Builders of desktop printers, plotters and light handling axes need a linear ball bushing for an 8 mm shaft. It guides a carriage for years in dusty rooms. Several ride on each carriage, so their weight and drag cost the machine speed. Users fit the bushing themselves and often pull the shaft out again; no ball may be lost when they do.

The maker is a bearing works. Its hardening line needs walls of at least 0.8 mm, chamfered edges aside. Final assembly has simple presses, with no adhesive and no heating.

| Need | Target or limit |
|---|---|
| Shaft (given) | 8 mm g6, ground, 60 to 64 HRC |
| Bore on the shaft | 8 mm, 0/−0.009 |
| Housing (given) | 15 mm H7, 24 mm long |
| Body | 15 mm, 0/−0.011; length 24 mm, 0/−0.2; nothing beyond the ends |
| Snap rings (given) | Two, for 15 mm; grooves 1.1 mm wide, 14.3 mm root, 17.5 mm over outer faces |
| Stroke | 500 mm or more |
| Running load and life | 50 N radial for 5,000 km |
| Standing load | 400 N radial, from any side, without denting the shaft |
| Drag, greased, at 50 N | At most 1.5 N |
| Surroundings | −10 to +80 °C, dust |
| Mass | At most 17 g |
| Volume | 1,000,000 a year |
| Factory cost | At most €0.70 |

---

**Fifteen millimetres round an eight millimetre shaft**

The housing and shaft leave me 3.5 mm a side for everything, and the snap ring grooves take 0.35 mm of that. Two loads matter: 50 N running, which sets life, and 400 N standing, which must not dent the shaft. The standing load may come from any side, so the worst case is straight over one row of balls.

A simple cage of balls that rolls along with the carriage would be cheapest. But it moves half the stroke, so 500 mm of travel would carry it 250 mm through a 24 mm body. The balls must therefore circulate: loaded along the shaft, then back through an unloaded lane.

**How big a ball, how many rows**

I take 5,300 MPa as the contact stress at which denting begins. For a 1.588 mm ball on an 8 mm shaft the mean effective radius is about 0.72 mm. With (6FE*²/π³R²)^⅓ and E* = 114 GPa, that stress comes at about 31 N a ball. Nine balls in a row carry about 280 N, which is short of 400 N.

Bigger balls are the obvious cure. At 2 mm, the same straight lane holds seven, good for about 330 N: still short. The channel for returning balls would then grow to about 13.2 mm, leaving 0.55 mm under the snap ring groove, where I need 0.8 mm. Balls of 2.4 mm would come close to 400 N, but their channel would be 14 mm across, under a groove with a 14.3 mm root. So I stay with 1.588 mm, a stock 1/16 inch ball, and am left with the shortfall over one row.

The number of rows can soften it. Three rows give 280 N whether the load falls on one row or between two. Four rows, turned so that two straddle the load, give 2 × 280 × cos 45°, or about 395 N. A fifth row helps little in the worst case: its neighbours, 72° away, add about a tenth. It also needs a quarter more balls and another slide in the retainer's mould. The cost aim settles it at four circuits.

**The circuit**

Each circuit has nine places in the load lane, nine in the return lane and three in each turn: 24 balls, 96 in all. A place is 1.62 mm long, so the free space is 24 × (1.62 − 1.588) = 0.77 mm, less than one ball. The lane is 14.58 mm long and the turns bring the track to about 19.6 mm. The retainer is 20.6 mm long, which leaves about 0.5 mm of wall at each end. A tenth ball in the lane would add 1.62 mm and break out of it.

A returning ball must not touch the shaft, and something must pass beneath it. I lift it 0.5 mm through the turn. That leaves room for a retainer floor of at least 0.3 mm between the return lane and the bore.

The sleeve's bore follows from this. Four ribs, 11.176 mm across, are the raceways: the shaft plus two balls. Between them run channels 12.4 mm across. The flank that the balls cross rises gently, 0.6 mm over 21°, so they meet no step. The other flank is steep and keys the retainer.

At each end the load must start to come off before the lane bends. The straight raceway is 14.3 mm, 0.14 mm short of the lane at each end, while the retainer can float only 0.1 mm either way. Beyond it a ground taper drops 0.01 mm in 0.25 mm, then the rib flares at 20° to 12.2 mm. The snap ring grooves begin 0.25 mm outside the taper, so no loaded ball runs beneath them.

**Sleeve and retainer**

The sleeve is 100Cr6, hardened through to about 60 HRC. It is turned from tube and the channels are broached straight through; at 12.4 mm they clear the 12.7 mm mouth. After hardening, only the outside, ends and raceways are ground. Grooves and flares stay as hardened, which saves money. The thinnest walls, over the channels at the snap ring grooves and round the seal grooves, are 0.95 mm.

The retainer carries no bearing load; it only steers balls. In machined brass its roughly 0.65 cm³ would weigh about 5.5 g and take the bushing past 17 g, and four curved tracks would have to be milled a million times. I mould it in acetal, at about 0.9 g. One slide forms each track, so each track opens in a single direction, with 1° of draft. The bore is 8.2 mm at the middle and opens at 0.5° a side toward both ends, where the mould's halves withdraw.

A slot 1.38 mm wide lets each loaded ball reach the shaft. With the shaft out, the balls settle on the slot's edges at a circle of 7.85 mm and go no further. The slot continues 105° into the turn, where its edges climb and lift the ball.

At 80 °C the retainer grows about 0.12 mm more than the steel (20.6 mm × 98 × 10⁻⁶ × 60 K). I give it 0.2 mm of end play, so 0.08 mm is left for tolerance.

**Closing the ends in 1.6 mm**

A seal held by its own internal snap ring would need about another millimetre at each end. That is 2 mm in all, more than one ball place, so every row would lose a ball. Instead the seal holds itself. Its NBR rim, 13.4 mm across, folds back through the mouth and springs into a 13.1 mm groove. The squeeze of 0.15 mm a side also closes the way round the outside.

Rubber alone would be a poor stop for the retainer, so it is moulded onto a stamped DC01 ring, 12.6 × 9 × 0.3 mm. The ring passes the mouth with 0.05 mm a side and overlaps its shoulder by 0.1 to 0.2 mm. If the retainer pushes outward, the rim is trapped between the ring's edge and the mouth.

The lip has a 7.8 mm bore and points outward to wipe dust away. That bore is only 0.25 mm long, because drag is limited; behind it the rubber opens clear of the shaft. Its tip stops 0.1 mm inside the end face.

**Putting it together**

The sleeve is gauged across the ribs and a lot of bought balls chosen to suit; this sets the bore without adjusting anything. One greased seal snaps into the lower end. The retainer's tracks are greased and filled with balls, its lobes are lined up with the channels, and it slides in. The second seal snaps in on top. The bushing is then stroked on a mandrel and gauged.

**Against the brief**

The model that follows still falls short on standing load, and it is not to be released unless the buyer says yes to the question put there.

- Bore: 8.000 mm nominal; the tolerance rests on the ball lot and is to be gauged.
- Body and ends: 15 × 24 mm nominal, with both lips 0.1 mm inside at rest; the tolerances are ground and to be gauged, and the lips are to be checked with the shaft moving.
- Snap ring grooves: met, 1.1 mm wide, 14.3 mm root, 17.5 mm over.
- Stroke: met; the circuits have no end stop.
- Life: I estimate a 50 km rating of 260 N, so 50 × (260/50)³ = 7,030 km at 50 N. To be tested.
- Standing load: missed. About 280 N over one row, or 250 N when a gap leaves eight balls under load, and about 350 to 395 N with two rows astride the load. Users should turn the bushing that way, but even then it falls short, and a load straight over a row gains nothing. No larger ball fits, so I must ask the buyer: may two bushings on a shaft share the 400 N, with neither ever bearing more than 250 N? With the load midway each would bear 400 / 2 = 200 N, within the 250 N.
- Drag: rolling gives about 0.003 × 50 = 0.15 N and I expect about 1 N from the lips. To be tested.
- Temperature: the retainer's growth fits its nominal play, but across the lobes it takes 0.07 of 0.1 mm (12.3 mm × 98 × 10⁻⁶ × 60 K). Whether the moulding and the unground channels keep within the 0.03 mm left must be worked out before release; seals and grease are to be tested at both limits.
- Dust: to be tested.
- Mass: met, about 14 g.
- Balls kept with the shaft out: a slot 0.2 mm narrower than the ball holds them in the retainer. That the retainer itself stays in isn't shown until the snap rim is tested against the push of a shaft going in.
- Walls: met, 0.95 mm at the thinnest apart from the chamfered edges.
- Assembly: met; the balls are laid in and the rest slides or snaps.
- Cost and volume: not costed; parts, moulds and ball filling have yet to be priced against €0.70 and timed for 1,000,000 a year, before release. Four circuits, a moulded retainer and grinding only where needed serve it.

Some weak spots remain. The balls depend on grease; run dry, they may catch in the turns, so how long one filling lasts must be settled before the design is released. The snap rim's hold against the retainer, which I put at about 50 N, is still to be tested. A press tool must bear on the steel rim, never on the seal. One bushing resists tilting poorly, so a carriage should have two on a shaft.

design.py (build123d, millimetres) builds the pieces and their assembly, and ends with product, the parts list, where each made piece names the folder of its shop programs. Its other words: bodies: what moves as one, the first standing still; joins: how the copies of a body hold; joints: a tree, each at 0 in the pose drawn; order: each copy with the way it comes from, and how far; show: about six seconds of the product at work; part_of: the larger machine; yearly: how many are made in a year; spec: the ratings, loads, sizes and flows of such a product.

FILE: design.py
"""Linear ball bushing LM8UU: four circuits of balls in a ribbed sleeve, sealed at both ends."""

from math import cos, degrees, radians, sin, sqrt, tan

from build123d import *


# Sleeve
SHAFT_D = 8  # rod LM8
OUTER_D, LENGTH = 15, 24  # bush seat LM8
GROOVE_D, GROOVE_W, GROOVE_SPAN = 14.3, 1.1, 17.5  # LM8 grooves for 15 mm snap rings
EDGE_CHAMFER = 0.3
MOUTH_D, MOUTH_DEPTH, MOUTH_CHAMFER = 12.7, 0.6, 0.2
SEAT_D, SEAT_DEPTH = 13.1, 1.6  # groove for the seal's rim; its inner wall is the end ring's shoulder
CHANNEL_D, CHANNEL_FILLET = 12.4, 1  # room for the returning balls
RAMP_TOP, RAMP_FOOT = 7, 28  # degrees from the load lane: the rib's gentle flank, which the turns cross
KEY_FOOT, KEY_TOP = 57, 63  # degrees from the load lane: the next rib's steep flank
RACE_L = 14.3  # straight raceway for nine balls, shorter than the lane by more than the end play
EASE_L, EASE_DROP = 0.25, 0.01  # ground taper on which a ball takes up its load
FLARE_D, FLARE_ANGLE = 12.2, 20  # the ribs fall away to this over the turns

# Balls and retainer
CIRCUITS = 4
BALL_D, BALL_STEP = 1.588, 1.6  # 1/16 inch balls, drawn all but touching
LANE_BALLS, TURN_BALLS, TRACK_PITCH = 9, 3, 1.62  # places in a lane and in a turn, and the length of one
BALL_LIFT = 0.5  # returning balls clear the shaft by this
TRACK_W, TRACK_DRAFT, FLOOR_PLAY = 1.75, 1, 0.01
SLOT_W, SLOT_TURN = 1.38, 105  # the slot's edges lift the balls over so many degrees of a turn
RETAINER_BORE, BORE_DRAFT, RETAINER_PLAY = 8.2, 0.5, 0.05
END_PLAY = 0.2  # for the retainer's tolerance and its growth at 80 C
KEYWAY_FILLET = 0.35
GATE_ANGLE, GATE_D, GATE_STUB = 54, 0.8, 0.2  # pin gate on the end of a ridge
RECESS_W, RECESS_DEPTH, RECESS_FILLET = 2, 0.3, 0.2  # keeps the gate's stub off the end ring

# Seal and its steel end ring
LIP_BORE, LIP_TIP_D, LIP_ROOT_D, LIP_H = 7.8, 8.4, 9, 0.5
LIP_BAND, HEEL_BORE = 0.25, 8.3  # width that wipes the shaft, and the relief behind it
RIM_SQUEEZE, RIM_BAND = 0.15, 0.2  # the rim's squeeze a side, and the width that presses on its groove
RIM_Z = 0.8  # top of that band: low enough to spring out behind the mouth as the ring lands
RING_D, RING_BORE, RING_T = 12.6, 9, 0.3  # just passes the mouth, and traps the rim behind it under thrust

RACE_D = SHAFT_D + 2 * BALL_D
LOAD_R = (SHAFT_D + BALL_D) / 2
LANE_L = LANE_BALLS * TRACK_PITCH
TURN_R = TRACK_PITCH / 2 / sin(radians(90 / TURN_BALLS))
LOOP_BALLS = 2 * (LANE_BALLS + TURN_BALLS)
FREE_RUN = LOOP_BALLS * (TRACK_PITCH - BALL_STEP)
CIRCUIT_ANGLES = [360 / CIRCUITS * k for k in range(CIRCUITS)]
END_Z = LENGTH / 2
SEAT_Z = END_Z - SEAT_DEPTH
EASE_D, EASE_Z = RACE_D + 2 * EASE_DROP, RACE_L / 2 + EASE_L
FLARE_Z = EASE_Z + (FLARE_D - EASE_D) / 2 / tan(radians(FLARE_ANGLE))
SEAL_T = SEAT_DEPTH - MOUTH_DEPTH
RETAINER_L = 2 * SEAT_Z - END_PLAY
GATE = Vector((RETAINER_BORE + CHANNEL_D) / 4, 0, RETAINER_L / 2 - RECESS_DEPTH).rotate(Axis.Z, GATE_ANGLE)
STANDING = (Align.CENTER, Align.CENTER, Align.MIN)


def ribbed_bore(crest_d=RACE_D):
    """Section of the sleeve's bore: load ribs, and between them return channels with a ramp and a key flank."""
    ramp_top, key_top = (Vector(RACE_D / 2, 0).rotate(Axis.Z, angle) for angle in (RAMP_TOP, KEY_TOP))
    with BuildSketch() as channel:
        with BuildLine():
            floor = CenterArc((0, 0), CHANNEL_D / 2, RAMP_FOOT, KEY_FOOT - RAMP_FOOT)
            Polyline(floor @ 1, key_top, (0, 0), ramp_top, floor @ 0)
        make_face()
        fillet(channel.vertices().group_by(SortBy.DISTANCE)[-1], CHANNEL_FILLET)
    with BuildSketch() as bore:
        Circle(crest_d / 2)
        with PolarLocations(0, CIRCUITS):
            add(channel.sketch)
    return bore.sketch


def make_sleeve():
    with BuildPart() as sleeve:
        with BuildSketch():
            Circle(OUTER_D / 2)
            add(ribbed_bore(), mode=Mode.SUBTRACT)
        extrude(amount=END_Z)
        with BuildSketch(Plane.XZ):  # raceway's eased end, flare, seal groove and mouth
            Polygon((0, RACE_L / 2), (RACE_D / 2, RACE_L / 2), (EASE_D / 2, EASE_Z), (FLARE_D / 2, FLARE_Z),
                    (FLARE_D / 2, SEAT_Z), (SEAT_D / 2, SEAT_Z), (SEAT_D / 2, SEAT_Z + SEAL_T),
                    (MOUTH_D / 2, SEAT_Z + SEAL_T), (MOUTH_D / 2, END_Z), (0, END_Z), align=None)
        revolve(axis=Axis.Z, mode=Mode.SUBTRACT)
        chamfer(sleeve.edges().group_by(Axis.Z)[-1].sort_by(SortBy.RADIUS)[-1], EDGE_CHAMFER)
        chamfer(sleeve.edges().group_by(Axis.Z)[-1].sort_by(SortBy.RADIUS)[0], MOUTH_CHAMFER)
        with BuildSketch(Plane.XZ):  # snap ring groove
            with Locations((GROOVE_D / 2, GROOVE_SPAN / 2)):
                Rectangle(OUTER_D - GROOVE_D, GROOVE_W, align=(Align.MIN, Align.MAX))
        revolve(axis=Axis.Z, mode=Mode.SUBTRACT)
        mirror(about=Plane.XY)
    return sleeve.part


def turn_point(angle):
    """A ball's centre in the upper turn: 0 degrees on the load lane, 180 on the return lane."""
    across = (1 - cos(radians(angle))) / 2
    y, r = 2 * TURN_R * across, LOAD_R + BALL_LIFT * across
    return Vector(sqrt(r**2 - y**2), y, LANE_L / 2 + TURN_R * sin(radians(angle)))


def half_track():
    """The room of one oval track above the middle plane, open toward +x."""
    with BuildSketch() as section:
        with BuildLine():
            centre = ((TRACK_W - BALL_D) / 2 - FLOOR_PLAY, 0)
            floor = CenterArc(centre, TRACK_W / 2, 90 + TRACK_DRAFT, 180 - 2 * TRACK_DRAFT)
            Polyline(floor @ 0, floor @ 0 - (floor % 0) * TRACK_W, floor @ 1 + (floor % 1) * TRACK_W, floor @ 1)
        make_face()
    sections = [Pos(turn_point(angle)) * Rot(X=-angle) * section.face() for angle in range(0, 181, 15)]
    with BuildPart() as track:
        loft(sections)
        extrude([sections[0], sections[-1]], LANE_L / 2, dir=(0, 0, -1))
    return track.part


def half_bore():
    """The retainer's drafted bore above the middle plane."""
    with BuildPart() as bore:
        end_d = RETAINER_BORE + RETAINER_L * tan(radians(BORE_DRAFT))
        Cone(RETAINER_BORE / 2, end_d / 2, RETAINER_L / 2, align=STANDING)
    return bore.part


def retainer_outline():
    """Follows the sleeve's bore, whose ribs key it against turning."""
    with BuildSketch() as outline:
        add(ribbed_bore())
        offset(amount=-RETAINER_PLAY, kind=Kind.INTERSECTION)
        fillet(outline.vertices().sort_by(SortBy.DISTANCE)[:2 * CIRCUITS], KEYWAY_FILLET)
    return outline.sketch


def gate_recess():
    """A notch across the retainer's upper face, round the gate's stub."""
    with BuildPart() as recess:
        with BuildSketch(Plane(origin=(0, 0, RETAINER_L / 2), x_dir=(0, 0, 1), z_dir=(GATE.X, GATE.Y, 0))):
            RectangleRounded(2 * RECESS_DEPTH, RECESS_W, RECESS_FILLET)
        extrude(amount=CHANNEL_D / 2)
        extrude(retainer_outline(), RETAINER_L / 2, mode=Mode.INTERSECT)
        with Locations(GATE):
            Cylinder(GATE_D / 2, GATE_STUB, align=STANDING, mode=Mode.SUBTRACT)
    return recess.part


def make_retainer():
    with BuildPart() as slot:  # lets the loaded balls reach the shaft, but not fall through
        with BuildSketch(Plane.YZ):
            with BuildLine(mode=Mode.PRIVATE) as path:
                lane = Line((0, 0), (0, LANE_L / 2))
                JernArc(lane @ 1, lane % 1, TURN_R, -SLOT_TURN)
            SlotArc(path.wire(), SLOT_W)
        extrude(amount=LOAD_R)
    with BuildPart() as retainer:
        extrude(retainer_outline(), RETAINER_L / 2)
        add(half_bore(), mode=Mode.SUBTRACT)
        with PolarLocations(0, CIRCUITS):
            add(half_track(), mode=Mode.SUBTRACT)
            add(slot.part, mode=Mode.SUBTRACT)
        mirror(about=Plane.XY)
        add(gate_recess(), mode=Mode.SUBTRACT)
    return retainer.part


def make_ball():
    with BuildPart() as ball:
        Sphere(BALL_D / 2)
    return ball.part


def make_end_ring():
    with BuildPart() as ring:
        with BuildSketch():
            Circle(RING_D / 2)
            Circle(RING_BORE / 2, mode=Mode.SUBTRACT)
        extrude(amount=RING_T)
    return ring.part


def make_seal():
    rim, tip = SEAT_D / 2 + RIM_SQUEEZE, SEAL_T + LIP_H
    with BuildPart() as seal:
        with BuildSketch(Plane.XZ):
            Polygon((HEEL_BORE / 2, RING_T), (RING_D / 2, RING_T),  # bonded to the end ring
                    (rim, RIM_Z - RIM_BAND), (rim, RIM_Z), (MOUTH_D / 2, SEAL_T),  # rim, free to fold back going in
                    (LIP_ROOT_D / 2, SEAL_T), (LIP_TIP_D / 2, tip), (LIP_BORE / 2, tip),  # lip
                    (LIP_BORE / 2, tip - LIP_BAND), (HEEL_BORE / 2, SEAL_T), align=None)
        revolve(axis=Axis.Z)
    return seal.part


def ball_point(circuit_angle, number, run=0):
    """A ball's centre in the standing bushing, after a run down the load lane and up the return lane.

    The balls lie close together, and the circuit's free space is in the upper turn.
    """
    place = (BALL_STEP * (number - (LOOP_BALLS - 1) / 2) - run) / TRACK_PITCH - TURN_BALLS / 2
    returning, step = divmod(place % LOOP_BALLS, LOOP_BALLS / 2)
    angle = 180 * max(step - LANE_BALLS, 0) / TURN_BALLS
    x, y, z = turn_point(180 - angle if returning else angle)
    z -= TRACK_PITCH * max(LANE_BALLS - step, 0)
    return Vector(x, y, END_Z + (-z if returning else z)).rotate(Axis.Z, circuit_angle)


def ball_joint(circuit_angle, number, count):
    """A row of balls runs along its lane; a single ball runs round a turn."""
    way = [ball_point(circuit_angle, number, run) for run in (0, FREE_RUN / 2, FREE_RUN)]
    if count > 1:
        return {"type": "slide", "at": way[0], "axis": (way[2] - way[0]).normalized(), "range": [0, FREE_RUN]}
    arc = ThreePointArc(way)
    return {"type": "hinge", "at": arc.arc_center, "axis": arc.normal(), "range": [0, degrees(arc.length / arc.radius)]}


if __name__ == "__main__":
    ball, ring, seal = make_ball(), make_end_ring(), make_seal()
    middle = Location((0, 0, END_Z))
    lower, upper = Location((0, 0, SEAT_DEPTH), (180, 0, 0)), Location((0, 0, LENGTH - SEAT_DEPTH))
    assembly = Compound(children=[
        middle * make_sleeve(),  # Sleeve-1
        middle * make_retainer(),  # Retainer-1
        *[Location(ball_point(angle, k)) * ball for angle in CIRCUIT_ANGLES for k in range(LOOP_BALLS)],  # Ball
        lower * ring,  # End ring-1
        upper * ring,  # End ring-2
        lower * seal,  # Seal-1
        upper * seal,  # Seal-2
    ])

# The user's shaft rolls the loaded balls at half its speed, and they push the rest round, either way and without end.
train = {"leading ball": 1, "returned ball": 1, "return row": LANE_BALLS, "lifted ball": 1,
         "turning ball": 1, "leaving ball": 1, "load row": LANE_BALLS, "entering ball": 1}
bodies, joints, filling = {"sleeve": ["Sleeve-1"]}, [], [{"put": ["Retainer-1"]}]
for circuit, angle in enumerate(CIRCUIT_ANGLES):
    balls = [f"Ball-{circuit * LOOP_BALLS + k + 1}" for k in range(LOOP_BALLS)]
    filling += [{"put": balls[k::2], "from": Vector(1, 0, 0).rotate(Axis.Z, angle), "travel": 5} for k in (0, 1)]
    first, ahead = 0, {}
    for group, count in train.items():
        name, joint = f"{group} {circuit + 1}", ball_joint(angle, first, count)
        bodies[name] = balls[first:first + count]
        joints.append({"name": name, "on": "sleeve", "moves": name, "after": ahead, **joint})
        first, ahead = first + count, {**ahead, name: joint["range"][1]}

product = {
    "name": "Linear ball bushing LM8UU",
    "yearly": 1000000,
    "part_of": "linear axis with an 8 mm shaft",
    "pieces": {
        "Sleeve": {"folder": "sleeve", "material": "bearing steel 100Cr6", "finish": "polished steel",  # ground and oiled
                   "inside": "blackened steel"},  # no coat: unground faces keep the quench's oxide
        "Retainer": {"folder": "retainer", "material": "acetal (POM)", "finish": "black plastic"},
        "Ball": {"bought": f"BALL {BALL_D}"},
        "End ring": {"folder": "end_ring", "material": "steel DC01", "finish": "blackened steel"},  # phosphated
        "Seal": {"folder": "seal", "material": "rubber NBR", "finish": "black rubber"},
    },
    "bodies": bodies,
    "joints": joints,
    "joins": [["Seal-1", "End ring-1", "overmould"], ["Seal-1", "Sleeve-1", "snap"],
              ["Seal-2", "End ring-2", "overmould"], ["Seal-2", "Sleeve-1", "snap"]],
    "order": [
        {"put": ["Sleeve-1"]},
        # Each seal is moulded onto its ring and comes to assembly as one part with it
        {"group": "lower seal", "steps": [{"put": ["End ring-1"]}, {"put": ["Seal-1"], "from": [0, 0, -1], "travel": 5}]},
        {"put": ["@lower seal"], "from": [0, 0, -1], "travel": 5},
        {"group": "filled retainer", "steps": filling},  # grease holds the balls in the tracks and is not drawn
        {"put": ["@filled retainer"], "from": [0, 0, 1], "travel": LENGTH},
        {"group": "upper seal", "steps": [{"put": ["End ring-2"]}, {"put": ["Seal-2"], "from": [0, 0, 1], "travel": 5}]},
        {"put": ["@upper seal"], "from": [0, 0, 1], "travel": 5},
    ],
    "show": [{"move": {joint["name"]: joint["range"][end] for joint in joints}, "seconds": 1.5} for end in (1, 0, 1, 0)],
    "spec": {"size": [OUTER_D, OUTER_D, LENGTH], "grams": 14, "mates": [["Sleeve-1", "linear bush LM8"]],
             "loads": [{"on": "Sleeve-1", "newtons": 400, "way": [-1, 0, 0]}]},
}
